Subject: Six-axis robot arm for heavy parts

We build handling cells, and some twenty integrators sell them on to foundries and machine shops. They want a floor-mounted six-axis robot arm for engine blocks, axles and spot-welding guns. We expect to sell 150 a year.

It must carry 360 kg at a reach of 2,833 mm, from the column's axis to the wrist centre. The wrist must bear 2,400 N m about its roll and bend axes and 1,420 N m about the tool axis. We need 65°/s at the column, 55°/s at shoulder and elbow, 100°/s at the wrist axes, and repeatability within 0.2 mm. The arm must serve its whole surroundings without a blind sector, and the elbow needs 210° of travel to carry parts overhead.

Cells are tight. The turning column, apart from the arm, must stay within 900 mm of its axis. The robot may weigh 3,000 kg at most, and our fork trucks have tines of 150 × 60 mm, spread to 1,100 mm outside. The wrist works in coolant and must meet IP67. The three main axes need mechanical stops to ISO 10218-1. Our cabinet gives 15 kVA at 380 V three-phase, and grippers need 32 signal lines at the elbow.

It must fit existing floor plates: eight M24 anchors, four on 530 × 450 mm and four on 430 × 540 mm (lengthwise × across), with two 20 mm dowels 450 mm apart lengthwise and 233 mm right of centre. Existing tools need ten M12 on a 210 mm circle, a 110 mm H7 recess, and two 12 mm dowels on that circle, midway between screws.

Works cost should stay below €40,000 without the cabinet, with tooling paid back in two years.

We machine, paint and assemble ourselves. Nearby are forges, plastics and rubber moulders, sheet-metal and welding shops, foundries for iron and light metal, gear cutters, extruders, hardeners and electronics firms.

The designer's answer:

**What the load does to each axis**

The payload weighs 360 × 9.81 = 3,532 N. The wrist limit of 2,400 N m puts its centre 680 mm from the bend axis. With 320 mm from that axis to the flange, this is 360 mm ahead of the flange.

The reach is made of 412 mm from column (J1) to shoulder (J2), 1,070 mm to the elbow (J3), and a forearm of 1,337 mm with an offset of 195 mm: 412 + 1,070 + √(1,337² + 195²) = 2,833 mm. At full stretch, a load centred on the flange asks 3,532 × 2.74 = 9.7 kN m of J2. With the links' own weight I estimate 21.5 kN m. This governs the layout.

**An elbow that swings past its own arm**

A parallel link would put the elbow motor low down, but it locks at its dead centres, which lie 180° apart. The brief wants 210°. So the elbow gets its own drive, and the lower arm stands to one side of the forearm. The forearm and the motors behind it then swing past, through 170° up and 70° down.

**Holding up the shoulder**

Without help, J2 needs about twice the torque that a 7.5 kW motor gives it. A motor of 15 kW would claim the whole supply. A counterweight that does the balancer's 12.7 kN m needs 12,700 / (9.81 × 1.3) = 1,000 kg, even at the longest lever that the 900 mm circle allows. The robot would pass 3,000 kg.

Two nitrogen springs do it instead. They lie in a swinging cradle beside the column's axis and pull on a crank of 140 mm. With the arm level they give 92 kN × 0.138 m = 12.7 kN m. With it upright, crank and cradle are in line and the moment is nil, so the drive alone holds a level forearm. I estimate that at most 10 kN m is left for the drive.

**Torque, axis by axis**

All six reducers are bought two-stage cycloidal units, chosen over planetary gears for low backlash and shock capacity. Rated torque is the lower of what the motor gives and what the reducer lasts under.

- J1: 48 N m × 4.8 × 42.83 × 0.862 = 8.5 kN m, peak 21.1. For an estimated inertia of 7,700 kg m² at full reach, the peak gives 2.7 rad/s², so 75°/s takes half a second.
- J2: 48 × 1.1 × 243 × 0.862 = 11.1 kN m, peak 22.5.
- J3: 9.5 kN m, peak 17.5. A load centred on the flange, with forearm and wrist, asks about 9.2 by estimate.
- J4 and J5: 2.72 and 2.76 kN m against 2.4.
- J6: 1.44 kN m against 1.42.

A load at the full wrist moment adds 3,532 × 0.36 = 1.3 kN m to J2 and J3. J3 then needs about 10.5 kN m with the forearm level, and J2 up to 11.3 in its worst pose. Both pass their rated torque, though not their peak. This stays open: the buyer must say how long a cycle holds such poses, and the mean torque over it must be worked out. If that passes the rating, J2 needs a larger motor, and J3 a larger motor and reducer, which would add weight and cost at the elbow.

J1 and J2 share one motor type, and J1 to J3 share one pinion, which serves the cost target.

**Keeping motors out of the wrist**

Motors at the wrist would need cables through a rolling, wet joint. Their 54 kg would also ask 54 × 9.81 × 1.35 = 0.7 kN m of J3, which has only 0.3 to spare. So the J4 to J6 motors sit behind the elbow and drive three concentric shafts: tubes of 65 and 45 mm and a 20 mm core.

Unsupported, the core would whirl at about 1,650 rpm, and it runs at 2,160. An oil-filled bronze bush in the middle tube halves its span. J5 takes its drive from a mitre pair. J6 needs two mitre pairs, with two equal spur gears between them under a flat cover. The price is a coupled wrist: the J5 and J6 motors must make up for the other axes' movement in the controller.

J5's housing hangs between its reducer and a crossed roller bearing. The bearing stands 0.5 mm clear of its seat's floor, so the reducer alone places the housing.

**Iron for stiffness**

The forearm's waist is a tube of 274 mm with a 15 mm wall. At J3's peak torque the waist's rear end sees about 14.5 kN m, or 14.5 × 10⁶ / 750,000 = 19 MPa. Ductile iron bears about 120 MPa in fatigue even when notched, so the waist's strength is no issue; sag is. Taken as one such tube from elbow to flange, the forearm lets a payload centred 360 mm ahead of the flange sink by about 0.55 mm. Aluminium of the same section would sink 2.4 times as far, so the links are ductile iron.

At 150 a year, cored sand castings suit these hollow shapes. Patterns are cheap beside dies, and weldments would need long welding and stress relief. Seven iron and three aluminium patterns cover the large pieces. Faces to be machined carry 3 mm of stock. Shafts and pins are turned or sawn from bar or tube, gears hobbed and hardened, flat covers laser-cut.

**A full circle that still has a stop**

A fixed lug about 60 mm wide and a 45 mm pin at 302 mm radius would lose (60 + 45) / 302 rad, or 20°. Instead, the pin under the column swings a pivoted steel dog aside. The dog meets one of two polyurethane buffers at ±182°, just past the half turn. J2 and J3 have room for plain cast lugs with buffers.

**Cables through three moving joints**

J1's reducer is hollow. A steel sleeve through it keeps seven cables away from the gears' grease. The harness crosses J2 in a free loop of 580 mm and J3 in one of 1,050 mm, each between two clamps. A straight path along either axis is blocked by the reducer and its input gear. The 32 signal lines run in one 10 mm cable to a box behind the elbow, where the gripper plugs into a 41-pole round socket on the rear face.

**Standing, lifting, putting together**

The base's floor is only 10 mm above the ground, so no fork fits beneath. Four cast pockets at its sides have windows of 199 × 87 mm, with centres 897 mm apart.

Assembly starts with the column on its reducer, screwed to the base from below. The lower arm, J2 reducer, balancer and forearm follow, then the wrist. The springs are charged last, and must be emptied before the balancer comes out. Grease plugs come in pairs, one to fill by and one to let old grease out. The J2 and J5 covers come off without freeing their reducers.

**Check against the brief**

- 360 kg at 2,833 mm: reach met; torque to be tested, because J3 has only about 3% in hand by estimate, even with the load centred on the flange.
- Wrist moments: to be tested. The J4 and J5 drives give enough torque. J6 has only about 1% in hand, on assumed efficiencies; if measured ones are lower, it needs a stronger motor. The tilting load on the main bearings of J4 to J6 isn't worked out, and must be compared with the bearings' ratings before release. J2 and J3 exceed their rating in their worst poses, and await the cycle's mean torque.
- Speeds: the gearing allows 75, 65, 65, 120, 110 and 160°/s. Under full load they are to be tested, because the motors' torque is rated at 1,500 rpm and they then run at up to 3,000. Their torque curves must be checked first.
- Repeatability of 0.2 mm: to be tested.
- No blind sector: met, ±180°. Elbow travel: met, 240°.
- Column within 900 mm: met, about 770 mm at the J2 motor's end.
- Mass: met, 2,450 kg.
- Fork tines: met, 150 × 60 mm in 199 × 87, and 1,047 mm outside at the pockets' centres, of 1,100 allowed.
- Floor and tool patterns: met in size and place, with the tool recess held to H7.
- IP67 at the wrist: to be tested.
- Stops to ISO 10218-1: missed at full speed. All three axes have stops, but a J1 crash at 75°/s carries 0.5 × 7,700 × 1.31² = 6.6 kJ, and its buffer takes an estimated 250 J. The dog would yield, and dog, pins and buffer would be changed. The J2 and J3 buffers aren't rated for such a crash either. Before release, all three axes must get stops that bear a crash at full load and speed, the drive's push included, and prove it in a test. The model still lacks such stops. They will take more room and money. The wrist axes have software limits only.
- 15 kVA at 380 V: to be tested. The motors' ratings add up to 30.7 kW, so they can't all work at full power together. The heaviest cycle's power must be worked out, and the controller must cap the drives' sum.
- 32 signal lines: met, at the 41-pole socket behind the elbow; its mating plug comes with the robot.
- 150 a year: the processes suit it.
- €40,000 and tooling payback: not costed. Parts, patterns and working hours must be priced before release. Sand castings, shared motors and pinions, and catalogue reducers serve both targets.

The cable loops' stiffness is an estimate. Both ends of J2 and J3 travel need watching on the first robot, where the J3 loop may lean on the forearm.

design.py (build123d, millimetres) builds the pieces and their assembly, and ends with product, the parts list, where each made piece names the folder of its shop programs. Its other words: bodies: what moves as one, the first standing still; joins: how the copies of a body hold; joints: a tree, each at 0 in the pose drawn; stops: copies that meet at the end of a range; loops: pins that close a linkage; couples: gears, screws, belts and cables; followers: pushed along until they touch; cables: drawn only; order: each copy with the way it comes from, and how far; show: about six seconds of the product at work; stands: false if it is held, hung or bolted down; mounted: what a wall, door or bench holds; pushed: stays until it is moved on; yearly: how many are made in a year; spec: the ratings, loads, sizes and flows of such a product; drives: what moves each axis; tools: tool points with their payload; tolerances: datums, sizes and fits that matter, by piece. Part 1 of 4:

FILE: design.py
"""Six-axis heavy-payload robot arm: 360 kg at 2,833 mm.

Castings are drawn in the frame of their link, with the lower arm upright and the forearm level: base and turret about
the foot of J1, the lower arm about J2, the forearm about J3, wrist body and tilting housing about the wrist centre.
Round pieces are drawn along z.
"""
import functools
import math
from collections import namedtuple

from build123d import *


# ---------------------------------------------------------------- kinds of feature
X, Y, Z = Vector(1, 0, 0), Vector(0, 1, 0), Vector(0, 0, 1)
Holes = namedtuple("Holes", "at way d depth kind edge", defaults=["drill", 0])  # from each mouth: drill, tap, ream or sink; edge: the mouth's chamfer
Seat = namedtuple("Seat", "at way d depth inner fit", defaults=[0, False])  # a round cut; inner: the cored hole in it
Flat = namedtuple("Flat", "at way size depth")  # a faced pad
Keyseat = namedtuple("Keyseat", "d z key")  # in a shaft of d, on +x, centred at z
Turned = namedtuple("Turned", "outside inside edge", defaults=[None, 0.5])  # steps: first z, then (diameter, up to z)
Teeth = namedtuple("Teeth", "module count z0 z1")
Key = namedtuple("Key", "width height length sunk")
Screws = namedtuple("Screws", "body frame at way")  # at: where the heads bear
Bearing = namedtuple("Bearing", "name bore outer width grams")
Motor = namedtuple("Motor", "kw rated peak brake square body cap flange pilot circle m shaft reach grams")  # torques in N m, rated at 1,500 rpm
Reducer = namedtuple("Reducer", "name rated ratio case carrier input race grams")
Mitre = namedtuple("Mitre", "module count face back hub bore key set_in grams")


def polar(radius, angle, about=(0, 0)):
    return about[0] + radius * math.cos(math.radians(angle)), about[1] + radius * math.sin(math.radians(angle))


def ring(count, circle, start=0, about=(0, 0)):
    return [polar(circle / 2, start + 360 * k / count, about) for k in range(count)]


def corners(u, v, about=(0, 0)):
    return [(about[0] + a * u, about[1] + b * v) for a, b in ((1, 1), (-1, 1), (-1, -1), (1, -1))]


def moved(spots, by):
    return [(u + by[0], v + by[1]) for u, v in spots]


def on_x(x, spots=((0, 0),)):
    return [Vector(x, y, z) for y, z in spots]


def on_y(y, spots=((0, 0),)):
    return [Vector(x, y, z) for x, z in spots]


def on_z(z, spots=((0, 0),)):
    return [Vector(x, y, z) for x, y in spots]


def sector(r0, r1, a0, a1, about=(0, 0)):
    """The outline of a stop lug between two radial faces."""
    return [polar(r, a0 + (a1 - a0) * t, about) for r, ts in ((r0, (0, 0.25, 0.5, 0.75, 1)), (r1, (1, 0.75, 0.5, 0.25, 0))) for t in ts]


def tangent(angle):
    """The way round a crosswise axis, forward toward up, at that angle."""
    return Vector(-math.sin(math.radians(angle)), 0, math.cos(math.radians(angle)))


# ---------------------------------------------------------------- shop standards
stock = 3  # left on cast faces that are machined
fit = 0.04  # off a spigot in its pilot bore
press, heavy_press = 0.012, 0.06  # on a bearing's seat; on an outer ring that turns under a heavy load (P7)
slip = 0.05  # off a keyed shaft or a pin that is pushed in by hand
bush_press = 0.05  # on a bronze bush
bush_ease = 0.06  # in the bore of a bush for a pin (E6), which the press closes
play = 0.1  # on the diameter of what runs in a bought unit
lead_in, edge_break = 0.8, 0.5
float_fit = 0.02  # play of a bearing ring that stands still under its load, and slides to its place
end_float = 0.5  # of the J2 and J3 input gears, between their reducer and their bearing's seat
backlash = 0.05  # off each gear's tooth, in modules
# The other flat joints round the grease rooms (motors, motor plates, cartridges) are closed with anaerobic flange sealant, which isn't drawn
pitch_of = {3: 0.5, 4: 0.7, 5: 0.8, 6: 1, 8: 1.25, 10: 1.5, 12: 1.75, 14: 1.5, 16: 2, 20: 2.5, 24: 3}  # M14 is the plugs' fine thread
clear_of = {3: 3.4, 4: 4.5, 5: 5.5, 6: 6.6, 8: 9, 10: 11, 12: 13.5, 16: 17.5, 20: 22}
head_of = {3: 5.5, 4: 7, 5: 8.5, 6: 10, 8: 13, 10: 16, 12: 18, 16: 24, 20: 30}  # ISO 4762
counterbore_of = {5: 10, 6: 11, 8: 15, 10: 18, 12: 20, 16: 26, 20: 33}
big_key, small_key = Key(8, 7, 28, 4), Key(6, 6, 18, 3.5)  # DIN 6885 A
key_top_gap = 0.3
washer_d, washer_t = {8: 34, 6: 28}, {8: 8, 6: 3}  # shaft end washers
plug_m, plug_length = 14, 8  # taper plugs DIN 906, in pairs: one to fill a grease room by, one to let the old grease out
buffer_d, buffer_h, buffer_m, buffer_stud = 36, 20, 8, 14
j1_buffer_d, j1_buffer_h, j1_buffer_m = 50, 30, 10


def cored(d):
    return d - 2 * stock


def bored(at, way, d, depth):
    """A fitting bore in a cored hole."""
    return Seat(at, way, d, depth, cored(d), True)


def journal_of(bearing):
    return bearing.bore + press


def seat_of(bearing):
    return bearing.outer - press


def faced(at, way, d, inner=0):
    """Takes the stock off a cast face that ends at these points."""
    return Seat([p - way * (stock + 1) for p in at], way, d, stock + 1, inner)


def flatted(at, way, size):
    return Flat([p - way * (stock + 1) for p in at], way, size, stock + 1)


def counterbored(at, way, m, depth, sunk):
    """Holes through depth of metal, with the heads sunk."""
    return [Holes(at, way, clear_of[m], depth), Seat(at, way, counterbore_of[m], sunk, clear_of[m])]


def eased(at, way):
    """The countersunk mouths of counterbores for M12."""
    return Holes(at, way, counterbore_of[12], 1, "drill", edge_break)


def plug_hole(at, way, wall):
    thread = Holes(at, way, plug_m, plug_length + 4, "tap")
    return [thread] if wall <= thread.depth else [thread, Holes(at, way, plug_m - pitch_of[plug_m], wall)]


# ---------------------------------------------------------------- axes
shoulder = (412, 834)  # J2: ahead of J1, above the floor
arm_length, elbow_offset, forearm_length, wrist_length = 1070, 195, 1337, 320
lean = 30
j1_swing, j2_back, j2_forward, j3_up, j3_down, j5_swing = 180, 50, 90, 170, 70, 120
payload = 360

# ---------------------------------------------------------------- bought drives
pilot_h, motor_shoulder = 4, 27
big_motor = Motor(7.5, 48, 119, 90, 200, 415, 55, 20, 180, 215, 12, 28, 62, 56000)
elbow_motor = Motor(6.6, 42, 120, 90, 188, 260, 0, 20, 114.3, 200, 12, 28, 62, 42000)
wrist_motor = Motor(3.3, 21, 56, 43, 142, 258, 62, 14, 110, 165, 10, 24, 57, 20000)
flange_motor = Motor(2.5, 16, 45, 32, 130, 197, 70, 14, 110, 145, 8, 24, 57, 14000)
motor_end_m, motor_end_depth = 8, 24
plug_sizes = ((36, 44), (24, 30))  # power and encoder plug: across, high

# Reducers: z = 0 on the carrier's face, +z out of it. race: where the main bearings lie. grams: case, carrier, input
spigot = {1: 490, 2: 385, 3: 335, 4: 245, 5: 250, 6: 185}  # of each case, by axis
pilot = {1: 260, 2: 200, 3: 200, 4: 170, 5: 130, 6: 180}  # of each carrier
j1_reducer = Reducer("hollow cycloidal reducer size 900C", 8820, 42.83,
                     Turned((-147, (spigot[1] - fit, -125), (544, -55), (spigot[1], -3)), (-147, (440 + play, -3)), 1),
                     Turned((-140, (440, 0), (pilot[1] - fit, 6)), (-140, (150 + play, -10), (102, 6)), 1),
                     Turned((-224, (130 - fit, -214), (190, -194), (150, -11)), (-224, (108, -11))), (-100, -40), (62000, 134000, 12000))
j2_reducer = Reducer("cycloidal reducer size 900N", 9000, 243,
                     Turned((-158, (spigot[2] - fit, -150), (440, -110), (spigot[2] - fit, -86), (370, -15)), (-158, (320 + play, -15)), 1),
                     Turned((-155, (320, 0), (pilot[2] - fit, 6)), (-155, (60 + play, -44), (0, 6)), 1),
                     Turned((-160, (60, -45)), (-160, (28, -115), (0, -45))), (-110, -60), (43000, 91000, 2500))
j3_reducer = Reducer("cycloidal reducer size 700N", 7000, 243,
                     Turned((-148, (320, -94), (spigot[3] - fit, -70), (395, -35), (spigot[3], -10)), (-148, (290 + play, -10)), 1),
                     Turned((-145, (290, 0), (pilot[3] - fit, 6)), (-145, (60 + play, -39), (0, 6)), 1),
                     Turned((-155, (60, -40)), (-155, (28, -110), (0, -40))), (-100, -55), (27000, 73000, 2500))
j4_reducer = Reducer("sealed hollow cycloidal reducer size 260C, greased for life", 2600, 75,
                     Turned((-135, (230, -89), (spigot[4] - fit, -65), (300, -22)), (-135, (200 + play, -22)), 1),
                     Turned((-130, (200, -21), (250, 0), (pilot[4] - fit, 6)), (-130, (90 + play, -79), (76, -10), (156, 6)), 1),
                     Turned((-145, (90, -80)), (-145, (65, -100), (56, -80))), (-115, -90), (17000, 23000, 2000))
j5_reducer = Reducer("cycloidal reducer size 260N", 2600, 121,
                     Turned((-98, (spigot[5] - fit, -78), (300, -38), (spigot[5] - fit, -8)), (-98, (230 + play, -8)), 1),
                     Turned((-108, (230, 0), (pilot[5] - fit, 6)), (-108, (0, -91), (56 + play, -20), (84, 6)), 1),
                     Turned((-90, (56, -8), (45, 31))), (-75, -40), (11000, 31000, 2000))
j6_reducer = Reducer("cycloidal reducer size 160N", 1600, 81,
                     Turned((-105, (170, -67), (spigot[6] - fit, -48), (238, -30)), (-105, (150 + play, -30)), 1),
                     Turned((-102, (150, -27), (pilot[6] - fit, 0)), (-102, (30 + play, -39), (0, 0)), 1),
                     Turned((-149, (20, -128), (30, -40))), (-85, -55), (5700, 15500, 600))
race_h = 6
reducers = {1: j1_reducer, 2: j2_reducer, 3: j3_reducer, 4: j4_reducer, 5: j5_reducer, 6: j6_reducer}
o_rings = {1: [-136], 2: [-98, -154.5], 3: [-82], 4: [-77], 5: [-23, -88], 6: [-58]}  # their places on the spigots
face_rings = {2: 302, 4: 190, 5: 216}  # O-rings on the carriers' faces; J1, J3 and J6 have no grease there
o_cord, o_depth, o_width = 3, 2.5, 4
sleeve_ring_z = -2  # in the bore of the J1 carrier
big_mitre = Mitre(3, 32, 14, 80, 70, 45, big_key, 20, 880)  # stock mitre gears; back: from the apex to the hub's end
small_mitre = Mitre(2.5, 20, 11, 40, 40, 20, small_key, 7, 165)
mitre_set_m = 5
b6004, b6005 = Bearing("BEARING 6004", 20, 42, 12, 69), Bearing("BEARING 6005", 25, 47, 12, 80)
b6804 = Bearing("sealed ball bearing 6804-2RS, 20 x 32 x 7", 20, 32, 7, 18)  # keeps the wrist's grease out of the J5 tube
b6904 = Bearing("ball bearing 6904, 20 x 37 x 9", 20, 37, 9, 37)
b6010 = Bearing("sealed ball bearing 6010-2RS, 50 x 80 x 16", 50, 80, 16, 260)
b6812 = Bearing("sealed ball bearing 6812-2RS, 60 x 78 x 10", 60, 78, 10, 105)
b6816 = Bearing("sealed ball bearing 6816-2RS, 80 x 100 x 10", 80, 100, 10, 150)
b10016 = Bearing("crossed roller bearing 10016, 100 x 140 x 16, static rating 48 kN", 100, 140, 16, 830)
b2211 = Bearing("sealed spherical roller bearing BS2-2211-2RS, 55 x 100 x 31", 55, 100, 31, 1000)
ridge_h = {b2211: race_h, b6005: 0.5}  # how deep the rolling bodies reach into the outer ring
seal_bore, seal_outer, seal_width, seal_grip = 100, 125, 12, 0.3  # DIN 3760

# ---------------------------------------------------------------- base
base_size, base_corner, foot_t, foot_lift, foot_gap, foot_arc = (696, 610), 20, 35, 10, 320, 290
base_arm, base_top, base_drum, base_nose, base_wall, base_deck = 170, 190, 255, 55, 20, 165
j1_face, base_opening, base_seat = 205, 380, 340
box_front, box_rear, box_top, box_bevel = -370, -518, 275, 24
box_plan = [(box_front, 230), (-430, 275), (box_rear, 275)]
box_window, box_window_z = (420, 160), 132
side_window, side_window_z, side_cover, side_cover_t = (160, 80), 90, (200, 120), 2
side_cover_spots = corners(90, 50)
anchor_spots = corners(265, 225) + corners(215, 270)
dowel_spots = [(225, -233), (-225, -233)]
pocket_at, pocket_pitch = (290.5, 277), 45
pocket_spots = [(x + d, y) for x, y in corners(*pocket_at) for d in (-pocket_pitch / 2, pocket_pitch / 2)]
foot_pad = (112, 54)
bottom_cover_d, bottom_cover_t, bottom_cover_spots = 416, 3, ring(6, 398, 30)
plate_size, plate_t = (490, 210), 4
plate_spots = [(y, z) for y in (-225, -75, 75, 225) for z in (-93, 93)]
socket_spots = [(y, 0) for y in (0, -80, 80)]
socket_cut, socket_size, socket_body, socket_holes = (35, 86), (43, 113, 29), 93, corners(16, 51.5)  # bulkhead housing of size 16B
earth_at, earth_lug = (-455, 70), (12, 1.2, 22)  # the stud for the power cable's earth; its lug: ring, thickness, length
harness_clamp, harness_bore, harness_height, harness_clamp_spots = (30, 110, 100), 72, 55, [(0, 46), (0, -46)]
base_clamp_at, turret_clamp_at = (-250, 0), (205, -290)
grommet_hole = 84  # at the top of the sleeve and in the lower arm
grommet = Turned((-26, (grommet_hole + 0.6, 0), (96, 4)), (-26, (70, 4)), 1.5)
harness_clamp_cuts = [Holes(on_z(0, harness_clamp_spots), Z, 6, 14, "tap")]
j1_shaft_spots, j1_case_spots = ring(20, 310, 9), ring(24, 520, 7.5)
# J1 stop: a pin under the turret's ring swings a dog on the connector box aside, until the dog meets a buffer just past the half turn, either way
stop_pin_at, stop_pin_d, stop_socket, stop_pin_m, stop_boss_d, j1_overrun = (302, 0), 45, 60, 10, 78, 2
dog_at, dog_z, dog_length, dog_hub, dog_nose, dog_t = (-470, 0), 280, 172, 80, 40, 46
dog_boss_tip, dog_boss_z = 30, dog_z - stop_socket - 32  # the lower end of the boss for its pin
dog_float, dog_washer = 0.5, (56, 6)  # the dog turns on a second such pin, in grease
stop_pin = Turned((0, (stop_pin_d - slip, stop_socket + dog_t + dog_float)), None, 1)
stop_pin_cuts = [Holes(on_z(0), Z, clear_of[stop_pin_m], stop_pin.outside[-1][1])]
dog_cuts = [Seat(on_z(dog_t), -Z, stop_pin_d, dog_t, 0, True)]
dog_taper = math.degrees(math.asin((dog_hub - dog_nose) / 2 / dog_length))
pin_from_dog = Vector(polar(stop_pin_at[0], j1_swing - j1_overrun)) - Vector(dog_at)
dog_swing = math.degrees(math.atan2(pin_from_dog.Y, pin_from_dog.X) + math.asin((dog_hub + stop_pin_d) / 2 / pin_from_dog.length)) - dog_taper
abutment_size, abutment_reach, j1_buffer_z = (64, 60), 130, dog_z + dog_t / 2  # each faces the dog's flank, that far from its pin


def by_the_dog(side, along, out):
    """A point beside the flank of the dog, when that has swung to this side."""
    flank = side * (dog_swing - dog_taper)
    return polar(along, flank, polar(dog_hub / 2 + out, flank + side * 90, dog_at))


def stop_pin_seat(at, way, thread):
    """The faced boss, socket and thread for a stop pin. The cored hole goes deeper than the socket, and the screw holds the pin on the ledge between them."""
    return [faced(at, way, stop_boss_d + 6, cored(stop_pin_d)), bored(at, way, stop_pin_d, stop_socket), Holes([at[0] + way * (stop_socket + stock)], way, stop_pin_m, thread, "tap")]


j1_buffers = [(Vector(*by_the_dog(s, abutment_reach, j1_buffer_h), j1_buffer_z), Vector(polar(1, s * (dog_swing - dog_taper + 90)))) for s in (1, -1)]
base_cuts = [
    flatted(on_z(0, corners(254, 232.5)), Z, (196, 153)),
    faced(on_z(base_deck), Z, base_seat, cored(pilot[1])),
    faced(on_z(j1_face), -Z, 2 * base_drum, cored(pilot[1])),
    bored(on_z(j1_face), -Z, pilot[1], j1_face - base_deck + 1),
    flatted(on_z(foot_t, corners(*pocket_at)), -Z, (foot_pad[0] + 6, foot_pad[1] + 6)),
    *stop_pin_seat(on_z(dog_z, [dog_at]), -Z, 18),
    *[Holes([at], way, j1_buffer_m, buffer_stud + 2, "tap") for at, way in j1_buffers],
    Seat(on_z(foot_t + 4, anchor_spots), -Z, 40, 9),  # spot faces for the M24 anchors
    Holes(on_z(0, anchor_spots), Z, 26, foot_t),
    Seat(on_z(foot_t + 4, dowel_spots), -Z, 25, 24),
    Holes(on_z(0, dowel_spots), Z, 20, foot_t - 19, "ream"),
    Holes(on_z(foot_t, pocket_spots), -Z, 16, foot_t, "tap"),
    Holes(on_z(foot_lift, moved(harness_clamp_spots, base_clamp_at)), Z, clear_of[6], base_wall),
    Holes(on_z(foot_lift, [earth_at]), Z, clear_of[6], base_wall),
    Holes(on_z(j1_face, j1_shaft_spots), -Z, clear_of[16], j1_face - base_deck + 1),
    Holes(on_z(foot_lift, bottom_cover_spots), Z, 6, 11, "tap"),
    Holes(on_x(box_rear, [(y, z + box_window_z) for y, z in plate_spots]), X, 6, 11, "tap"),
    *[Holes(on_y(s * base_size[1] / 2, [(x, z + side_window_z) for x, z in side_cover_spots]), -s * Y, 6, 12, "tap") for s in (1, -1)],
    Holes(on_y(box_plan[2][1], [(-483, 40), (-463, 40)]), -Y, 6, 12, "tap"),  # for the site's earth lead
]

# Fork pocket, about the middle of its foot; +y outward
pocket_foot, pocket_width, pocket_draft = (100, 22, 40), 80, 1.5
pocket_outline = [(16, 8), (34, 8), (66, 53), (287, 53), (287, 172), (44, 172), (16, 110)]
pocket_window = [(72, 69), (271, 69), (271, 156), (72, 156)]
pocket_eye, pocket_eye_d, pocket_eye_hole, pocket_eye_t = (213, 212), 84, 42, 30
pocket_holes = [(-pocket_pitch / 2, 0), (pocket_pitch / 2, 0)]
pocket_seat = pocket_foot[2] - 3
pocket_cuts = [flatted(on_z(0), Z, (pocket_foot[0] + 6, 2 * pocket_foot[1] + 8)), Holes(on_z(0, pocket_holes), Z, clear_of[16], pocket_foot[2] + 1),
               Seat(on_z(pocket_seat + 5, pocket_holes), -Z, counterbore_of[16], 5, clear_of[16])]

# Battery board on the far access cover
board_size, board_t, board_spots, standoff_h = (120, 64), 1.6, corners(55, 27), 8
battery_plug_at, cell_spots, holder_pitch = (42, 0), [(-22, 11.5), (-22, -11.5)], 16.95

# ---------------------------------------------------------------- J1 and turret
main_module, pinion_teeth, input_teeth, centre_teeth, main_face = 3, 20, 22, 96, 36
j1_motor_angle, j2_motor_angle = 100, 225
j1_motor_at = polar(main_module * (pinion_teeth + centre_teeth) / 2, j1_motor_angle)
motor_offset = main_module * (pinion_teeth + input_teeth) / 2  # of the J2 and J3 motors from their axes
main_pinion = Turned((0, (main_module * (pinion_teeth + 2), main_face)), (0, (big_motor.shaft, main_face)))
main_pinion_teeth = Teeth(main_module, pinion_teeth, 0, main_face)
centre_gear = Turned((0, (main_module * (centre_teeth + 2), 32)), (0, (130, 18), (250, 32)), 1)
centre_gear_teeth = Teeth(main_module, centre_teeth, 0, 32)
centre_gear_z, centre_gear_spots = j1_face + 214, ring(8, 162)
centre_gear_cuts = [Holes(on_z(18, centre_gear_spots), -Z, clear_of[8], 18)]
sleeve_pilot, sleeve_spots, sleeve_track = j1_reducer.carrier.inside[-1][0], ring(6, 122), 240  # the lip seal runs above sleeve_track
sleeve = Turned((-6, (136, 0), (sleeve_pilot - fit, 15), (seal_bore, 285)), (-6, (grommet_hole, 285)), 0.8)
sleeve_z = j1_face - 6
sleeve_cuts = [Holes(on_z(-6, sleeve_spots), Z, clear_of[6], 6)]

turret_foot = j1_face + 125  # on the flange of the J1 reducer's case
floor_z, deck_z, j1_motor_z = 447, 477, 480
ring_d, deck_d, flute_count, flute_d, flute_circle, flute_edge_r = 600, 606, 24, 44, 618, 6
chamber_top, j2_well = 455, 446
cheek_out, cheek_in, trough_far, bilge_r, bow_edge_r, cheek_edge_r = -505, -435, 85, 120, 48, 14
bow_x, bow_rake, bow_wall = 562, 8, 26  # where the bow's face would meet the floor, and how it leans back
bow_lip, bow_lip_r, trough_inner_r = [(cheek_in, 548), (-105, 548), (-53, 600)], 45, 75
pivot = (-380, 714)  # of the balancer
cheek_front_r, cheek_rear_r = 96, 72
cheek_top = [(200, 838), (0, 802), (-200, 788)]
cheek_belly = [(-295, 622), (-232, 562), (-188, 484), (-130, 412)]
scoop_rim = [(-235, 722), (0, 725), (170, 760), (290, 788), (385, 705), (335, 615), (130, 540), (-150, 515)]
scoop_floor = [(-215, 680), (0, 678), (170, 708), (272, 738), (330, 698), (296, 652), (130, 588), (-135, 560)]
scoop_depth, scoop_fade = 22, 2.2  # deepest at its front; degrees
cheek_pocket, cheek_pocket_depth = [(-270, 735), (100, 765), (290, 800), (330, 715), (455, 700), (455, 590), (-190, 590)], 16
housing_d, housing_near, housing_far = 476, -55, 110
j2_face = -65  # of the reducer's carrier and the arm's far ear
j2_seat = j2_face + 110
pedestal = [(170, 465), (470, 465), (510, 495), (535, 545), (610, 720), (215, 720)]
pedestal_pocket, pedestal_wall = [(205, 495), (458, 495), (513, 560), (572, 700), (237, 700)], 32
drain_at, drain_size = (362, 20), (90, 60)
stop_radius, stop_y, j2_front_stop, j2_rear_stop = 268, -30, -30, 160
front_lug = [polar(225, j2_front_stop, shoulder), polar(305, j2_front_stop, shoulder), (640, 645), (545, 570), (490, 545), (470, 600)]
rear_lug, lug_far = sector(225, 298, j2_rear_stop, j2_rear_stop + 14, shoulder), 0
far_cheek_t, far_cheek_end, post_boss = 44, 215, 35
far_cheek_window = [(-80, 400), (-160, 640), (-140, 700), (150, 715), (150, 400)]  # the harness comes up through it
balancer_y = -235
cap_depth, cap_t, end_cover_h, end_cover_t, end_cover_grip = 25, 10, 11, 1.5, 0.3
shoulder_cap, shoulder_cap_spots, shoulder_bore = 120, ring(6, 96), 70
pivot_cap, pivot_cap_spots, pivot_bore = 100, ring(6, 80), 60
j2_case_spots, j2_carrier_spots = ring(24, 414, 7.5), ring(18, 270, 10)
j2_cover_spots = j2_case_spots[::4]  # these screws hold the cover too; the others bear on the reducer, and stay in when the cover comes off
j2_clamp_spots = [spot for spot in j2_case_spots if spot not in j2_cover_spots]
j1_plug_at = [(-185, 85), (185, 130)]
saddle_at, saddle, saddle_bore, saddle_height, saddle_foot = (124, 110), (56, 24, 102), 44, 74, (86, 5)  # holds the cables of the J1 and J2 motors
saddle_spots = [(s * 36, 0) for s in (1, -1)]


def motor_spots(motor, about=(0, 0)):
    return ring(4, motor.circle, 45, about)


def cap_seat(y, way, centre, d, bore, spots):
    floor = y + way.Y * cap_depth
    return [Seat(on_y(y, [centre]), way, d, cap_depth, cored(bore), True), Holes(on_y(floor, moved(spots, centre)), way, 8, 17, "tap"),
            bored(on_y(floor, [centre]), way, bore, cheek_in - cheek_out - cap_depth + 1)]


j2_buffers = [(on_y(stop_y, [polar(stop_radius, a, shoulder)])[0], tangent(a) * s) for a, s in ((j2_front_stop, -1), (j2_rear_stop, 1))]
turret_faces = [(Z, turret_foot)]  # its rim is chamfered
turret_cuts = [
    faced(on_z(turret_foot), Z, ring_d + 6, cored(spigot[1])),
    bored(on_z(turret_foot), Z, spigot[1], 24),
    Holes(on_z(turret_foot, j1_case_spots), Z, 12, 24, "tap"),
    *stop_pin_seat(on_z(turret_foot, [stop_pin_at]), Z, 24),
    flatted(on_z(j1_motor_z, [j1_motor_at]), -Z, (big_motor.square + 12,) * 2),
    bored(on_z(j1_motor_z, [j1_motor_at]), -Z, big_motor.pilot, j1_motor_z - chamber_top + 1),
    Holes(on_z(j1_motor_z, motor_spots(big_motor, j1_motor_at)), -Z, big_motor.m, 18, "tap"),
    Holes(on_z(floor_z, moved(harness_clamp_spots, turret_clamp_at)), Z, clear_of[6], deck_z - floor_z),
    Holes(on_z(deck_z, moved(saddle_spots, saddle_at)), -Z, 6, 11, "tap"),
    Seat(on_z(chamber_top), Z, seal_outer, seal_width, seal_bore + 8, True),
    *plug_hole(on_z(deck_z, j1_plug_at), -Z, deck_z - chamber_top + 1),
    faced(on_y(j2_seat, [shoulder]), -Y, j2_well - stock, cored(spigot[2])),
    bored(on_y(j2_seat, [shoulder]), -Y, spigot[2], 26),
    Holes(on_y(j2_seat, moved(j2_case_spots, shoulder)), -Y, 12, 26, "tap"),
    *cap_seat(cheek_out, Y, shoulder, shoulder_cap, shoulder_bore, shoulder_cap_spots),
    *cap_seat(cheek_out, Y, pivot, pivot_cap, pivot_bore, pivot_cap_spots),
    *cap_seat(post_boss, -Y, pivot, pivot_cap, pivot_bore, pivot_cap_spots),
    *[Holes([at], way, buffer_m, buffer_stud + 2, "tap") for at, way in j2_buffers],
]

# J2 motor cover: z = 0 on the reducer's flange, +z toward the motor
j2_cover_y, j2_cover_d, j2_cover_rim, j2_cover_h, motor_wall = j2_face + 150, 440, 25, 80, 25
j2_cover_outside = [(220, -stock), (219, j2_cover_rim), (192, j2_cover_rim), (186, j2_cover_h - stock)]
j2_cover_room = [(189, -stock), (188, 11), (172, 14), (168, j2_cover_h - motor_wall - stock)]
j2_plug_at = [(100, 100), (100, -100)]
j2_cover_faces = [(Z, j2_cover_h), (Z, 0)]  # their rims are chamfered


def motor_seat(motor, face, centre, bearing_at):
    """The pilot, shaft hole and threads of a J2 or J3 motor, and under them the seat of the input gear's bearing, which slides over its outer ring."""
    depth = b6005.width + end_float
    return [Seat(on_z(face, [centre]), -Z, motor.pilot, pilot_h + 1, 0, True), Seat(on_z(face - pilot_h - 1, [centre]), -Z, 70, motor_wall + stock),
            Holes(on_z(face, motor_spots(motor, centre)), -Z, motor.m, 18, "tap"),
            Seat(on_z(face - motor_wall, [bearing_at]), Z, b6005.outer + float_fit, depth, 0, True), Seat(on_z(face - motor_wall + depth, [bearing_at]), Z, 38, 2)]


j2_cover_cuts = [
    faced(on_z(0), Z, j2_cover_d + 6, 2 * j2_cover_room[1][0]), Seat(on_z(0), Z, spigot[2], 9, 2 * j2_cover_room[1][0], True), faced(on_z(j2_cover_h - motor_wall), Z, 230),
    flatted(on_z(j2_cover_h, [(-motor_offset, 0)]), -Z, (big_motor.square + 12,) * 2),
    *motor_seat(big_motor, j2_cover_h, (-motor_offset, 0), (0, 0)),
    Holes(on_z(0, j2_cover_spots), Z, clear_of[12], j2_cover_rim + 1), Seat(on_z(j2_cover_rim + 1, j2_cover_spots), -Z, counterbore_of[12], 6, clear_of[12]),
    eased(on_z(j2_cover_rim, j2_cover_spots), -Z), Holes(on_z(j2_cover_rim, j2_clamp_spots), -Z, counterbore_of[12], j2_cover_rim, "drill", edge_break),
    *plug_hole(on_z(j2_cover_h - stock, j2_plug_at), -Z, motor_wall + 3),
]


def input_gear(reach):
    """An input gear of J2 or J3: z = 0 on the reducer's input, the teeth reach further on."""
    return Turned((-40, (28 - 0.02, 0), (40, reach), (main_module * (input_teeth + 2), reach + main_face - 2), (31, reach + main_face + 2),
                   (journal_of(b6005), reach + main_face + 2 + b6005.width))), Teeth(main_module, input_teeth, reach, reach + main_face - 2)


j2_input_y, j2_motor_y = j2_face + 160, j2_cover_y + j2_cover_h
j2_input, j2_input_teeth = input_gear(j2_motor_y - motor_shoulder - main_face - j2_input_y)
input_cuts = [Keyseat(28, -20, big_key)]

# Pins: z = 0 under the cap
ear_out = -428
shoulder_reach, shoulder_float = ear_out - cheek_out - cap_depth, 1  # the J2 reducer places the arm, so this bearing slides on its pin
shoulder_pin = Turned((-cap_t, (shoulder_cap - 2, 0), (shoulder_bore - fit, shoulder_reach - shoulder_float), (b2211.bore - float_fit, shoulder_reach + b2211.width + shoulder_float)), None, 1)
shoulder_pin_cuts = [Holes(on_z(-cap_t, shoulder_cap_spots), Z, clear_of[8], cap_t)]
frame_half, pivot_bush = 170, (50, 56, 40, 70, 2)  # bush: bore, outside, length, collar, its thickness
pivot_reach = balancer_y - frame_half - pivot_bush[4] - 0.2 - cheek_out - cap_depth
pivot_pin = Turned((-cap_t, (pivot_cap - 2, 0), (pivot_bore - fit, pivot_reach), (pivot_bush[0] - 0.06, pivot_reach + 40)), None, 1)
pivot_pin_cuts = [Holes(on_z(-cap_t, pivot_cap_spots), Z, clear_of[8], cap_t)]

# ---------------------------------------------------------------- balancer, about its pivot; +x along the rod
# Two gas springs pull on the lower arm's crank: 65 kN with the arm upright and 92 kN with it level, which takes 12.7 kN m off J2.
# They are filled after fitting, and emptied before the balancer is taken out.
crank = 140  # the rod's pin lies in line with pivot and J2 while the arm is upright
pivot_span = math.dist(pivot, shoulder)
crank_angle = 180 + math.degrees(math.atan2(shoulder[1] - pivot[1], shoulder[0] - pivot[0]))
crank_at = polar(crank, crank_angle)
pin_at = polar(crank, crank_angle + lean, shoulder)
balancer_tilt = math.degrees(math.atan2(pin_at[1] - pivot[1], pin_at[0] - pivot[0]))
pin_x = math.dist(pivot, pin_at)
drawn_out, stroke, preload = pin_x - (pivot_span - crank), 175, 8  # the arm uses 152 of the springs' stroke
block_t, block_h, front_block_x, front_block_t = 84, 140, 460, 60
spring_y, spring_d, spring_rod_d, spring_nose = 85, 75, 45, -30
rod_d, rod_bush, eye_bush = 40, (40 + play, 46, 50), (40, 46, 60)
yoke_x, yoke_t, yoke_size, yoke_sunk = spring_nose - stroke + preload + drawn_out, 46, (240, 72), 21
eye_d, eye_w, eye_neck, eye_neck_w = 84, 60, 80, 52
rod_length, stud_m, stud_half = pin_x - eye_neck - yoke_x, 24, 32
tie_t, tie_rear, tie_waist, tie_cut = 15, -80, 100, (60, 105, 420, 460)
rear_tie_spots = [(22, y) for y in (-152, -76, 0, 76, 152)] + [(-24, y) for y in (-152, 152)]
front_tie_spots = [(front_block_x + front_block_t / 2, y) for y in (-152, -76, 0, 76, 152)]
tie_cuts = [Holes(on_z(tie_t, rear_tie_spots + front_tie_spots), -Z, 12, tie_t, "sink")]
guard_size, guard_wall, guard_length, guard_port, guard_spots = (336, 88), 5, 204, (22, 13), corners(143, 24)
guard_lid, guard_lid_t, guard_m = (346, 98), 4, 10
spring_spots = [(spring_y, 0), (-spring_y, 0)]
block_ends = [(Y, frame_half), (Y, -frame_half)]  # their rims are chamfered
spring_bores = Seat(on_x(-block_t / 2, spring_spots), X, spring_d + 1, block_t)
yoke_pocket = Flat(on_x(-block_t / 2), X, (2 * spring_y, spring_bores.d), block_t / 2 + spring_nose)  # the yoke runs into it while J2 squeezes its front buffer
pivot_block_cuts = [
    spring_bores, yoke_pocket, Seat(on_x(spring_nose), X, rod_bush[1], rod_bush[2], 0, True), Seat(on_x(block_t / 2), -X, 43, block_t / 2 - spring_nose - rod_bush[2]),
    Holes(on_x(-block_t / 2, guard_spots), X, guard_m, 15, "tap"),
    *[Seat(on_y(s * frame_half), -s * Y, pivot_bush[1], pivot_bush[2] + 1, 0, True) for s in (1, -1)],
    *[Holes(on_z(s * block_h / 2, rear_tie_spots), -s * Z, 12, 23, "tap") for s in (1, -1)],
]
front_block_cuts = [
    Seat(on_x(front_block_t), -X, rod_bush[1], rod_bush[2], 0, True), Seat(on_x(front_block_t - rod_bush[2]), -X, 43, front_block_t - rod_bush[2]),
    *counterbored(on_x(front_block_t, spring_spots), -X, 10, front_block_t, 20),
    *[Holes(on_z(s * block_h / 2, moved(front_tie_spots, (-front_block_x, 0))), -s * Z, 12, 23, "tap") for s in (1, -1)],
]
yoke_cuts = [*counterbored(on_z(yoke_t, spring_spots), -Z, 10, yoke_t, yoke_sunk), *counterbored(on_z(yoke_t), -Z, 20, yoke_t, yoke_sunk)]
rod_cuts = [Holes(on_z(0), Z, 20, 35, "tap"), Holes(on_z(rod_length), -Z, stud_m, stud_half + 5, "tap")]
rod_flats, rod_flat_w, rod_flat_z = 36, 20, rod_length - 16  # for a spanner
eye_cuts = [Seat(on_z(eye_w / 2), -Z, eye_bush[1], eye_w, 0, True), Holes(on_x(-eye_neck), X, stud_m, stud_half + 5, "tap")]
rod_pin_y, rod_pin_depth, rod_pin_spots = -412, 256, ring(3, 58)
rod_pin = Turned((-8, (74, 0), (eye_bush[0] - fit, 250)), None, 1)
rod_pin_cuts = [Holes(on_z(-8, rod_pin_spots), Z, clear_of[6], 8)]

# ---------------------------------------------------------------- lower arm, about J2
# height, rear, front, near side, far side, radius of the near side's rear edge and of its front edge
arm_rows = [(-50, -222, 198, -410, -70, 25, 14), (50, -205, 216, -410, -70, 25, 14), (150, -157, 233, -410, -72, 30, 14), (250, -118, 250, -422, -98, 45, 14),
            (350, -94, 262, -450, -152, 62, 14), (450, -81, 268, -468, -192, 72, 15), (550, -79, 269, -472, -205, 75, 17), (650, -90, 266, -468, -210, 75, 20),
            (750, -111, 259, -459, -215, 72, 23), (850, -141, 248, -446, -220, 55, 26), (950, -183, 233, -429, -222, 38, 28), (arm_length, -215, 215, -410, -222, 28, 28)]
arm_wall, arm_far_r, hub_d, hub_in = 20, 12, 430, -258
elbow = (0, arm_length)
disc_d, disc_t, ear_boss_d, ear_boss_t, ear_bore, crank_boss_d = 430, 45, 180, 48, 84, 96
fork_gap, fork_notch = (-295, -175), [(260, -120), (260, 0), (0, 0), (-150, 110), (-300, 110), (-300, -120)]
crank_rib = [(-214, -46), (crank_at[0], -46), (crank_at[0] + 10, 20), (-194, 60), (-209, 10)]  # ties each of the crank's bosses to the rear wall
j3_face, hub_web, hub_floor, hub_well, hub_groove, hub_lip = -290, -325, -365, 290, 380, 19
hub_room = [(400, hub_in - 14), (344, j3_face + stock)]  # round the J3 reducer: diameter, floor
hub_steps = [(1, 60), (-1, 145)]  # where the walls end under the step, in front and behind
recess_d, recess_lobe, recess_lobe_d = 336, (42, -88), 220
arm_pads, arm_pad_size, arm_pad_pitch = [(118, 769, -465), (138, 553, -480), (118, 344, -459)], (140, 44), 96
arm_port, grommet_y = (30, 725), -211.2  # for the harness
# The harness crosses J2 in a free loop from the turret's clamp to one inside the disc, which keeps it in the fork's gap, between the crank and the front wall
disc_clamp_at, disc_clamp_angle = (-40, 175), 82
disc_clamp_spots = [polar(y, disc_clamp_angle + 90, disc_clamp_at) for _, y in harness_clamp_spots]
# The harness crosses J3 in a free loop between two low clamps. The arm's lies in the gap that the wrist motors leave when they swing by
loop_clamp, loop_bore, loop_height, loop_pad = (48, 24, 48), 38, 24, (92, 28)
arm_clamp_at, arm_clamp_y, arm_clamp_angle = (100, 674), -206, -25  # the harness leaves it forward and down
j2_lug = sector(244, 292, j2_front_stop + j2_forward + 6, j2_rear_stop - j2_back - 6)
j3_stop_radius, j3_stop_y, j3_lug_angles = 250, -190, (28, 88)
j3_block = sector(222, 280, j3_lug_angles[1] + j3_up + 6, j3_lug_angles[0] - j3_down + 354, elbow)
j2_lug_y, j3_block_y = (arm_rows[0][4] - 48, stop_y + 22), (arm_rows[-1][4] - 8, j3_stop_y + 20)
j3_case_spots, j3_carrier_spots = ring(20, 366, 9), ring(18, 245, 10)
elbow_cover_t, elbow_cover_spots = 8, ring(6, 309, 30)
arm_faces = [(Y, j2_face), (Y, ear_out)]  # their rims are chamfered
arm_cuts = [
    faced(on_y(j2_face), -Y, disc_d + 6, cored(pilot[2])), bored(on_y(j2_face), -Y, pilot[2], 8), Holes(on_y(j2_face, j2_carrier_spots), -Y, 16, 28, "tap"),
    faced(on_y(ear_out), Y, ear_boss_d + 6, ear_bore), Seat(on_y(ear_out), Y, b2211.outer - heavy_press, b2211.width, ear_bore, True),
    faced(on_y(rod_pin_y, [crank_at]), Y, crank_boss_d + 2), Holes(on_y(rod_pin_y, [crank_at]), Y, eye_bush[0], rod_pin_depth, "ream"),
    Holes(on_y(rod_pin_y, moved(rod_pin_spots, crank_at)), Y, 6, 14, "tap"),
    faced(on_y(j3_face, [elbow]), -Y, 300, cored(pilot[3])), bored(on_y(j3_face, [elbow]), -Y, pilot[3], 8),
    faced(on_y(hub_web, [elbow]), Y, hub_well - 8, cored(pilot[3])), Holes(on_y(j3_face, moved(j3_carrier_spots, elbow)), -Y, clear_of[16], j3_face - hub_web + 1),
    Holes(on_y(hub_floor, moved(elbow_cover_spots, elbow)), Y, 6, 14, "tap"),
    *[Holes(on_y(y, [(x - arm_pad_pitch / 2, z), (x + arm_pad_pitch / 2, z)]), Y, 8, 14, "tap", edge_break) for x, z, y in arm_pads],
    Holes(on_y(arm_clamp_y, [polar(x, arm_clamp_angle + 90, arm_clamp_at) for x, _ in saddle_spots]), -Y, 6, 11, "tap"),
    Holes(on_y(j2_face, disc_clamp_spots), -Y, clear_of[6], disc_t),
]
# The dress pack's clamp on the elbow cover: z = 0 on the cover
clamp_at, clamp_angle, clamp_bar, clamp_saddle, clamp_saddle_x = (-4, -60), -44, (176, 48, 24), (48, 112, 42), -14
clamp_spots, clamp_groove, clamp_r = [(-66, 0), (66, 0)], (22, 12), 7
clamp_sunk = 12
clamp_cuts = counterbored(on_z(clamp_bar[2], clamp_spots), -Z, 8, clamp_bar[2], clamp_sunk)
cover_clamp_spots = [polar(x, clamp_angle, clamp_at) for x, _ in clamp_spots]
elbow_cover_cuts = [Holes(on_z(elbow_cover_t, elbow_cover_spots), -Z, 6, elbow_cover_t, "sink"), Holes(on_z(elbow_cover_t, cover_clamp_spots), -Z, 8, elbow_cover_t, "tap")]

# ---------------------------------------------------------------- forearm, about J3
tube_axis = (0, elbow_offset)
fore_rear, fore_front, gearbox_front, gearbox_wall = -187, 950, -82, 22
fore_r, waist_r, fore_wall, waist = 150, 137, 15, (250, 340, 690, 885)
gearbox_half, gearbox_bottom, gearbox_corner, gearbox_rim = 146, -145, 25, 24  # about the tube's axis
j3_ring_d, j3_seat, j3_ring_back, j3_room_back = 416, j3_face + 70, -120, -138
tunnel_at, tunnel_d, tunnel_bore, j3_plate_y = (-32, 0), 184, 144, 150
j3_pad_at, j3_pad_size, j3_pad_corner, j3_plate_dowels = (-54, 0), (208, 192), 22, [(-146, 0), (-14, 85)]
j3_plate_spots = [(-146, -36), (-146, 36), (-54, -85), (-54, 85), (32, -68), (32, 68)]
j3_lugs, j3_lug_out = [sector(200, 272, a, a + 13) for a in (j3_lug_angles[0], j3_lug_angles[1] - 13)], -214
lock_at, lock_d, lock_y = polar(228, 60), 64, -205
fore_pads, fore_pad_size, fore_pad_pitch = [(-84, 351), (84, 351), (165, 351), (603, 340), (703, 340)], (36, 112), 76
eye_lug, eye_lug_top, eye_y = ((140, 225), (-192, -90)), 305, -155
lift_eye_at, lift_eye_d, lift_eye_hole, lift_eye_w, lift_eye_foot = (243, 371), 88, 56, 70, (142, 232, 24)
lift_eye_spots = [(157, eye_y), (183, eye_y)]
lift_eye_cuts = [Seat(on_y(-lift_eye_w / 2, [(0, lift_eye_at[1] - eye_lug_top)]), Y, lift_eye_hole, lift_eye_w),
                 Holes(on_z(0, [(x - lift_eye_at[0], 0) for x, _ in lift_eye_spots]), Z, clear_of[12], lift_eye_foot[2])]
motor_plate_spots = [polar(137, a) for a in (8, 42, 138, 172)] + [(s * 134, -100) for s in (1, -1)] + [(y, -133) for y in (-72, 72)]
motor_plate_dowels = [polar(137, 25), (-134, -25)]
j4_case_spots, j4_carrier_spots = ring(16, 276, 11.25), ring(16, 222, 11.25)
junction_at, junction_size, junction_pitch = (-158, 36), (54, 160, 70), 144
junction_feet = [(0, s * junction_pitch / 2) for s in (1, -1)]
gripper_socket_at, gripper_socket_d, gripper_socket_length = (16, 26), 34, 18  # on the box's rear face, clear of the wrist motors' leads
fore_clamp_x, fore_clamp_at, fore_rib_t = -130, (0, -66), 14  # the loop's other clamp, on a rib behind the tunnel and under the distribution box
gearbox_plug_at, j3_plug_at = [(-132, 140), (-132, 215)], [polar(150, a) for a in (0, -80)]
j3_buffers = [(on_y(j3_stop_y, [polar(j3_stop_radius, a)])[0], tangent(a) * s) for a, s in zip(j3_lug_angles, (1, -1))]
forearm_faces = [(X, fore_front), (Y, j3_seat), (Y, j3_plate_y)]  # their rims are chamfered
forearm_cuts = [
    Holes(on_x(fore_rear, moved(motor_plate_spots, tube_axis)), X, 10, 20, "tap"), Holes(on_x(fore_rear, moved(motor_plate_dowels, tube_axis)), X, 8, 14, "ream"),
    Seat(on_x(gearbox_front, [tube_axis]), X, seat_of(b6816), b6816.width, cored(b6816.outer), True),
    faced(on_x(fore_front, [tube_axis]), -X, 2 * fore_r + 6, cored(spigot[4])), bored(on_x(fore_front, [tube_axis]), -X, spigot[4], 26),
    Holes(on_x(fore_front, moved(j4_case_spots, tube_axis)), -X, 10, 22, "tap"),
    faced(on_y(j3_seat), Y, j3_ring_d - 12, cored(spigot[3])), bored(on_y(j3_seat), Y, spigot[3], 26), Holes(on_y(j3_seat, j3_case_spots), Y, 12, 24, "tap"),
    flatted(on_y(j3_plate_y, [j3_pad_at]), -Y, (j3_pad_size[0] + 6, j3_pad_size[1] + 6)),
    Holes(on_y(j3_plate_y, j3_plate_spots), -Y, 8, 16, "tap"), Holes(on_y(j3_plate_y, j3_plate_dowels), -Y, 8, 14, "ream"), Holes(on_y(lock_y, [lock_at]), Y, 24, 40, "tap", edge_break),
    Holes(on_z(eye_lug_top, lift_eye_spots), -Z, 12, 23, "tap"),
    *[Holes(on_z(z, [(x, s * fore_pad_pitch / 2) for s in (1, -1)]), -Z, 8, 10, "tap", edge_break) for x, z in fore_pads],
    Holes(on_z(elbow_offset + gearbox_bottom, moved(junction_feet, junction_at)), Z, 6, 12, "tap"), Holes(on_x(fore_clamp_x, moved(saddle_spots, fore_clamp_at)), X, 6, 11, "tap"),
    *plug_hole(on_y(gearbox_half, gearbox_plug_at), -Y, gearbox_rim + 1), *plug_hole(on_y(j3_ring_back, j3_plug_at), -Y, j3_ring_back - j3_room_back + 1),
    *[Holes([at], way, buffer_m, buffer_stud + 2, "tap") for at, way in j3_buffers],
]
# J3 motor plate and hood: z = 0 on the face that each is screwed to, +z toward the motor's end, +y down
j3_motor_y = j3_plate_y + motor_wall
hood_at, hood_size, hood_r, hood_h, hood_edge_r, hood_wall, hood_draft = (-52, 12), 256, 60, 272, 26, 6, 1.5
hood_flange, hood_flange_t, hood_flange_r, hood_spots = 262, 8, 12, corners(119, 119, hood_at)
hood_pad, hood_pad_at, hood_pad_h, hood_slot = (36, 120), (18, 100), 5, (116, 246)
hood_cuts = [flatted(on_z(0, [hood_at]), Z, (hood_flange + 6,) * 2), Holes(on_z(0, hood_spots), Z, clear_of[6], hood_flange_t)]
j3_plate_cuts = [*motor_seat(elbow_motor, motor_wall, (-motor_offset, 0), (0, 0)), *counterbored(on_z(motor_wall, j3_plate_spots), -Z, 8, motor_wall, 9),
                 Holes(on_z(0, [(x, -z) for x, z in j3_plate_dowels]), Z, 8, motor_wall, "ream"), Holes(on_z(motor_wall, hood_spots), -Z, 6, 14, "tap")]
j3_input_y = j3_face + 155
j3_input, j3_input_teeth = input_gear(j3_motor_y - motor_shoulder - main_face - j3_input_y)

# Wrist drives behind the elbow; gears and shafts are drawn along the forearm from J3
wrist_module, wrist_pairs = 2.5, {4: (26, 52), 5: (34, 44), 6: (27, 37)}
wrist_wall = 35
wrist_motor_x = fore_rear - wrist_wall
pinion_x = wrist_motor_x + motor_shoulder
wrist_motor_angle = {4: 222, 5: 318, 6: 90}  # about the tube's axis, from +y toward +z
wrist_motor_at = {j: polar(wrist_module * sum(wrist_pairs[j]) / 2, a) for j, a in wrist_motor_angle.items()}
wrist_motors = {4: wrist_motor, 5: wrist_motor, 6: flange_motor}
gear_span = {4: (-117, -95), 5: (-151, -129), 6: (-183, -163)}
tip_d = {j: [wrist_module * (z + 2) for z in pair] for j, pair in wrist_pairs.items()}
pinion_end = {4: -94, 5: -128, 6: -162}
wrist_pinion = {j: Turned((pinion_x, *([(44, gear_span[j][0] - 1)] if j < 6 else []), (tip_d[j][0], pinion_end[j])), (pinion_x, (wrist_motor.shaft, pinion_end[j]))) for j in wrist_pairs}

wrist_pinion_teeth = {j: Teeth(wrist_module, wrist_pairs[j][0], gear_span[j][0] - 1 if j < 6 else pinion_x, pinion_end[j]) for j in wrist_pairs}
shaft_d, tube_wall = {4: 65, 5: 45, 6: 20}, 6
thrust_x, thrust_bearing, thrust_play = -152, (25, 42, 4), 0.2  # bears the weight of both tubes when the forearm points up; set by the J5 gear's screw
thrust_front = thrust_x + thrust_bearing[2]
wrist_gear = {4: Turned((-117, (tip_d[4][1], -95), (88, gearbox_front), (journal_of(b6816), -62)), (-117, (seat_of(b6812), -107), (72, -104), (shaft_d[4], -62))),
              5: Turned((-151, (tip_d[5][1], -129), (64, -117), (journal_of(b6812), -107)), (-151, (shaft_d[5], -107))),
              6: Turned((fore_rear, (25, -186), (40, -183), (tip_d[6][1], -163), (40, thrust_x), (thrust_bearing[0] - slip, thrust_front)), (fore_rear, (shaft_d[6], thrust_front)))}
wrist_gear_teeth = {j: Teeth(wrist_module, wrist_pairs[j][1], *gear_span[j]) for j in wrist_pairs}
gear_set = {4: (-88.5, 88), 5: (-123, 64), 6: (-157.5, 40)}  # the set screw's place, and the hub's diameter there
gear_set_m = 6
wrist_gear_cuts = {j: [Holes(on_z(x, [(-d / 2, 0)]), X, gear_set_m, (d - shaft_d[j]) / 2 + 1, "tap")] for j, (x, d) in gear_set.items()}
shaft_key = {4: big_key, 5: big_key, 6: small_key}
shaft_span = {4: (-103, 913), 5: (thrust_front + thrust_play, 975), 6: (fore_rear - b6004.width, 1000)}
shaft_keys = {4: (-83, 893), 5: (-130, 957), 6: (-173, 988)}
shaft_cuts = {j: [Keyseat(shaft_d[j], x, shaft_key[j]) for x in shaft_keys[j]] for j in wrist_pairs}
# Free over its whole length, the J6 shaft would whirl at 1,650 rpm, and it runs at 2,160: an oil-filled bush in the J5 tube halves its span
steady_x, steady = 420, Turned((-15, (shaft_d[5] - 2 * tube_wall - 0.3, 15)), (-15, (shaft_d[6] + play, 15)), 1.5)
shaft_cuts[5].append(Holes(on_z(steady_x, [(-shaft_d[5] / 2, 0)]), X, mitre_set_m, tube_wall + 0.5, "tap"))
# The J6 shaft's bearing is pressed on the shaft; its outer ring slides into the motor plate, which so goes on and comes off by hand
motor_plate_cuts = [
    Seat(on_z(0, wrist_motor_at.values()), Z, wrist_motor.pilot, wrist_wall, 0, True),
    Seat(on_z(wrist_wall), -Z, b6004.outer + float_fit, b6004.width, 0, True), Seat(on_z(wrist_wall - b6004.width), -Z, 34, 2),
    Holes(on_z(wrist_wall, motor_plate_dowels), -Z, 8, wrist_wall, "ream"),
    *counterbored(on_z(0, motor_plate_spots), Z, 10, wrist_wall, 11),
    *[Holes(on_z(0, motor_spots(wrist_motors[j], at)), Z, wrist_motors[j].m, 14, "tap") for j, at in wrist_motor_at.items()],
]

# ---------------------------------------------------------------- wrist, about its centre
wrist_rear, wrist_flange_d, wrist_flange_front = -322, 256, -262
neck = [(99, wrist_flange_front), (88, -235), (72, -160), (66, -110), (66, -20)]  # radius, x
neck_bore, cartridge_seat, cartridge_d, cartridge_fit = 108, -302, 104, 30
neck_rib, neck_rib_t, neck_boss = [(-265, 104), (-165, 82), (-150, 60), (-265, 60)], 26, (-185, -88, 46)
j5_face, head_near, head_wall = 72, -82, 27
head = [(76, head_near - stock), (80, -70), (80, 22), (118, 48), (118, j5_face + stock)]  # radius, y
j5_case_spots, j5_carrier_spots = ring(16, 276, 11.25), ring(12, 190, 15)
j5_cap_spots = j5_case_spots[::4]  # as on J2, these hold the cap too
j5_clamp_spots = [spot for spot in j5_case_spots if spot not in j5_cap_spots]
cartridge_spots, journal_spots, cross_spots = ring(6, 122), ring(6, 78), ring(4, 71, 45)
carrier_d = 58  # of the two small cartridges
wrist_faces = [(Y, j5_face), (Y, head_near), (X, wrist_rear)]  # their rims are chamfered
wrist_cuts = [
    faced(on_x(wrist_rear), X, wrist_flange_d + 6, cored(pilot[4])), Seat(on_x(wrist_rear), X, pilot[4], cartridge_seat - wrist_rear, cored(cartridge_d), True),
    bored(on_x(cartridge_seat), X, cartridge_d, cartridge_fit + 1), Holes(on_x(cartridge_seat, cartridge_spots), X, 6, 14, "tap"),
    Holes(on_x(wrist_rear, j4_carrier_spots), X, clear_of[12], wrist_flange_front - wrist_rear + 1),
    Seat(on_x(wrist_flange_front + 1, j4_carrier_spots), -X, counterbore_of[12], 14, clear_of[12]), eased(on_x(wrist_flange_front, j4_carrier_spots), -X),
    faced(on_y(j5_face), -Y, 2 * head[-1][0] + 6, cored(pilot[5])), bored(on_y(j5_face), -Y, pilot[5], 8), Holes(on_y(j5_face, j5_carrier_spots), -Y, 12, 20, "tap"),
    faced(on_y(head_near), Y, 2 * head[1][0] + 6, cored(carrier_d)), bored(on_y(head_near), Y, carrier_d, head_wall + 1),
    Holes(on_y(head_near, journal_spots), Y, 8, 17, "tap"),
    *plug_hole(on_y(neck_boss[1], [(neck_boss[0], 0)]), Y, -neck_boss[1] - neck_bore / 2 + 1),
]
cartridge_rear = cartridge_seat - 10
cartridge = Turned((cartridge_rear, (136, cartridge_seat), (cartridge_d - fit, cartridge_seat + cartridge_fit), (100, -big_mitre.back)),
                   (cartridge_rear, (seat_of(b6010), cartridge_rear + b6010.width), (72, -big_mitre.back - b6010.width), (seat_of(b6010), -big_mitre.back)))
cartridge_cuts = [Holes(on_z(cartridge_rear, cartridge_spots), Z, clear_of[6], 10)]
socket_rear, socket_end, j5_nose = -400, -361, -small_mitre.back
j5_shaft = Turned((socket_rear, (58, cartridge_rear), (journal_of(b6010), -big_mitre.back), (big_mitre.bore, j5_nose)),
                  (socket_rear, (shaft_d[5], socket_end), (37, cartridge_rear), (seat_of(b6804), cartridge_rear + b6804.width), (25, j5_nose - b6904.width - 1),
                   (31, j5_nose - b6904.width), (seat_of(b6904), j5_nose)))
j5_shaft_key = -65.5
j5_shaft_cuts = [Keyseat(big_mitre.bore, j5_shaft_key, big_key)]
coupling = Turned((socket_end, (33, cartridge_rear - 1), (23, cartridge_rear)), (socket_end, (shaft_d[6] + slip, cartridge_rear)))
coupling_set = -323
coupling_cuts = [Holes(on_z(coupling_set, [(-16.5, 0)]), X, mitre_set_m, 7.5, "tap")]
mitre_tip, mitre_key = 19, 30  # from the apex: where a small mitre's shaft ends, and the middle of its key
j6_shaft_span, j6_shaft_keys = (-336, -mitre_tip), (-324, -mitre_key)
j6_shaft_cuts = [Keyseat(shaft_d[6], x, small_key) for x in j6_shaft_keys]

# Tilting housing. The transfer gears lie under the flat cover; cartridges, shafts and gears are drawn outward from the wrist's middle plane
transfer_teeth = 50
cross_x = wrist_module * transfer_teeth
case_in, case_floor, case_out, case_r, case_room_r = -92, -124, -159, 84, 72
# The J5 reducer places the housing, so the support bearing stands clear of its seat's floor
journal_collar, support_float = 2, 0.5
support_depth = journal_collar + b10016.width + support_float
case_bulge, case_bulge_d, cross_pad_d = (62, 8), 172, 92
tilt_ring_d, tilt_ring_in, j5_seat = 300, j5_face + 3, j5_face + 38
tilt_cheek_end = (215, 92)
j6_face = wrist_length - 27
j6_seat, j6_housing_d = j6_face - 48, 238
nose_r, nose_room_r, j6_cone, j6_room = 38, 30, 180, 183
j6_case_spots = ring(16, 208, 11.25)
gear_cover_t, gasket_t, gasket_squeezed = 8, 1, 0.8  # the gears under this cover are packed with grease before it goes on
j6_plugs = [(on_y(j6_housing_d / 2, [(212, 0)]), -Y), (on_z(-j6_housing_d / 2, [(212, 0)]), Z)]
gear_cover_spots = [polar(77, a) for a in (90, 150, 210, 270)] + [polar(77, a, (cross_x, 0)) for a in (90, 30, -30, -90)] + [(cross_x / 2, -77), (cross_x / 2, 83)]
gear_cover_cuts = [Holes(on_z(gear_cover_t, gear_cover_spots), -Z, 5, gear_cover_t, "sink")]
tilt_faces = [(Y, j5_seat), (Y, case_out), (X, j6_seat)]  # their rims are chamfered
tilt_cuts = [
    faced(on_y(j5_seat), -Y, tilt_ring_d + 6, cored(spigot[5])), bored(on_y(j5_seat), -Y, spigot[5], j5_seat - tilt_ring_in + 1), Holes(on_y(j5_seat, j5_case_spots), -Y, 10, 23, "tap"),
    flatted(on_y(case_out, [(cross_x / 2, 4)]), Y, (cross_x + 2 * case_r + 6, 2 * case_r + 20)), Holes(on_y(case_out, gear_cover_spots), Y, 5, 11, "tap"),
    Seat(on_y(case_floor), Y, seat_of(b10016), support_depth, cored(seal_outer), True), bored(on_y(case_floor + support_depth), Y, seal_outer, case_in - case_floor - support_depth + 1),
    faced(on_y(case_floor, [(cross_x, 0)]), Y, cross_pad_d + 4, cored(carrier_d)), bored(on_y(case_floor, [(cross_x, 0)]), Y, carrier_d, case_in - case_floor + 1),
    Holes(on_y(case_floor, moved(cross_spots, (cross_x, 0))), Y, 5, 13, "tap"),
    faced(on_x(j6_seat), -X, j6_housing_d + 6, cored(spigot[6])), bored(on_x(j6_seat), -X, spigot[6], 21), Holes(on_x(j6_seat, j6_case_spots), -X, 8, 19, "tap"),
    *[hole for at, way in j6_plugs for hole in plug_hole(at, way, (j6_housing_d - cored(spigot[6])) / 2 + 1)],
]
small_bores = (small_mitre.back, (seat_of(b6004), small_mitre.back + b6004.width), (36, -case_floor - b6004.width), (seat_of(b6004), -case_floor))
journal = Turned((small_mitre.back, (carrier_d - fit, -head_near), (journal_of(b10016), -case_floor - journal_collar), (105, -case_floor)), small_bores)
journal_cuts = counterbored(on_z(-case_floor, journal_spots), -Z, 8, head_near - case_floor, 12)
cross_cartridge = Turned((small_mitre.back, (56, -case_in), (carrier_d - fit, -case_floor), (86, 6 - case_floor)), (*small_bores[:-1], (seat_of(b6004), 6 - case_floor)))
cross_cartridge_cuts = [Holes(on_z(6 - case_floor, cross_spots), -Z, 5, 6, "sink")]
transfer_end = 148
transfer_gear = Turned((-case_floor, (25, 1 - case_floor), (36, 132), (wrist_module * (transfer_teeth + 2), transfer_end)), (-case_floor, (shaft_d[6], transfer_end)))
transfer_gear_teeth = Teeth(wrist_module, transfer_teeth, 132, transfer_end)
transfer_proud = 0.2  # the shaft stands out of its gear, so that the end screw doesn't load the bearings
transfer_span, transfer_keys = (mitre_tip, transfer_end + transfer_proud), (mitre_key, 136)
transfer_cuts = [*[Keyseat(shaft_d[6], z, small_key) for z in transfer_keys], Holes(on_z(transfer_span[1]), -Z, 6, 16, "tap")]
# J5 cap: z = 0 on the reducer's flange
j5_cap_y, j5_cap_rim, j5_cap_h, j5_cap_wall, j5_cap_seat, j5_cap_boss = j5_face + 78, 30, 56, 9, 21, 12
j5_cap_outside = [(150, -stock), (149, j5_cap_rim), (126, j5_cap_rim), (125, j5_cap_rim + 14), (112, j5_cap_h)]
j5_cap_room = [(122, -stock), (121, j5_cap_seat - stock), (117, j5_cap_seat - 2), (116.5, j5_cap_rim + 10), (108.5, j5_cap_h - j5_cap_wall)]
j5_cap_cuts = [faced(on_z(0), Z, tilt_ring_d + 6, 2 * j5_cap_room[1][0]), Seat(on_z(0), Z, spigot[5], j5_cap_seat, 2 * j5_cap_room[2][0], True), Holes(on_z(0, j5_cap_spots), Z, clear_of[10], j5_cap_rim + 1),
               Seat(on_z(j5_cap_rim + 1, j5_cap_spots), -Z, counterbore_of[10], 16, clear_of[10]), Holes(on_z(0, j5_clamp_spots), Z, counterbore_of[10], j5_cap_rim + 1),
               *plug_hole(on_z(j5_cap_h), -Z, j5_cap_boss)]

flange_t, flange_pocket_depth = 54, 14
flange = Turned((-flange_t, (238, 0)), (-flange_t, (224, -32), (pilot[6], j6_face - wrist_length), (110, -23), (0, -8), (110, 0)), 0.8)
flange_pockets, flange_pocket_r, flange_pocket_w, flange_pitch = (60, 180, 300), 78.5, 22, 14
flange_spots = [polar(flange_pocket_r, a + k * flange_pitch) for a in flange_pockets for k in range(-3, 4)]
flange_pocket_span = 6 * flange_pitch + 6
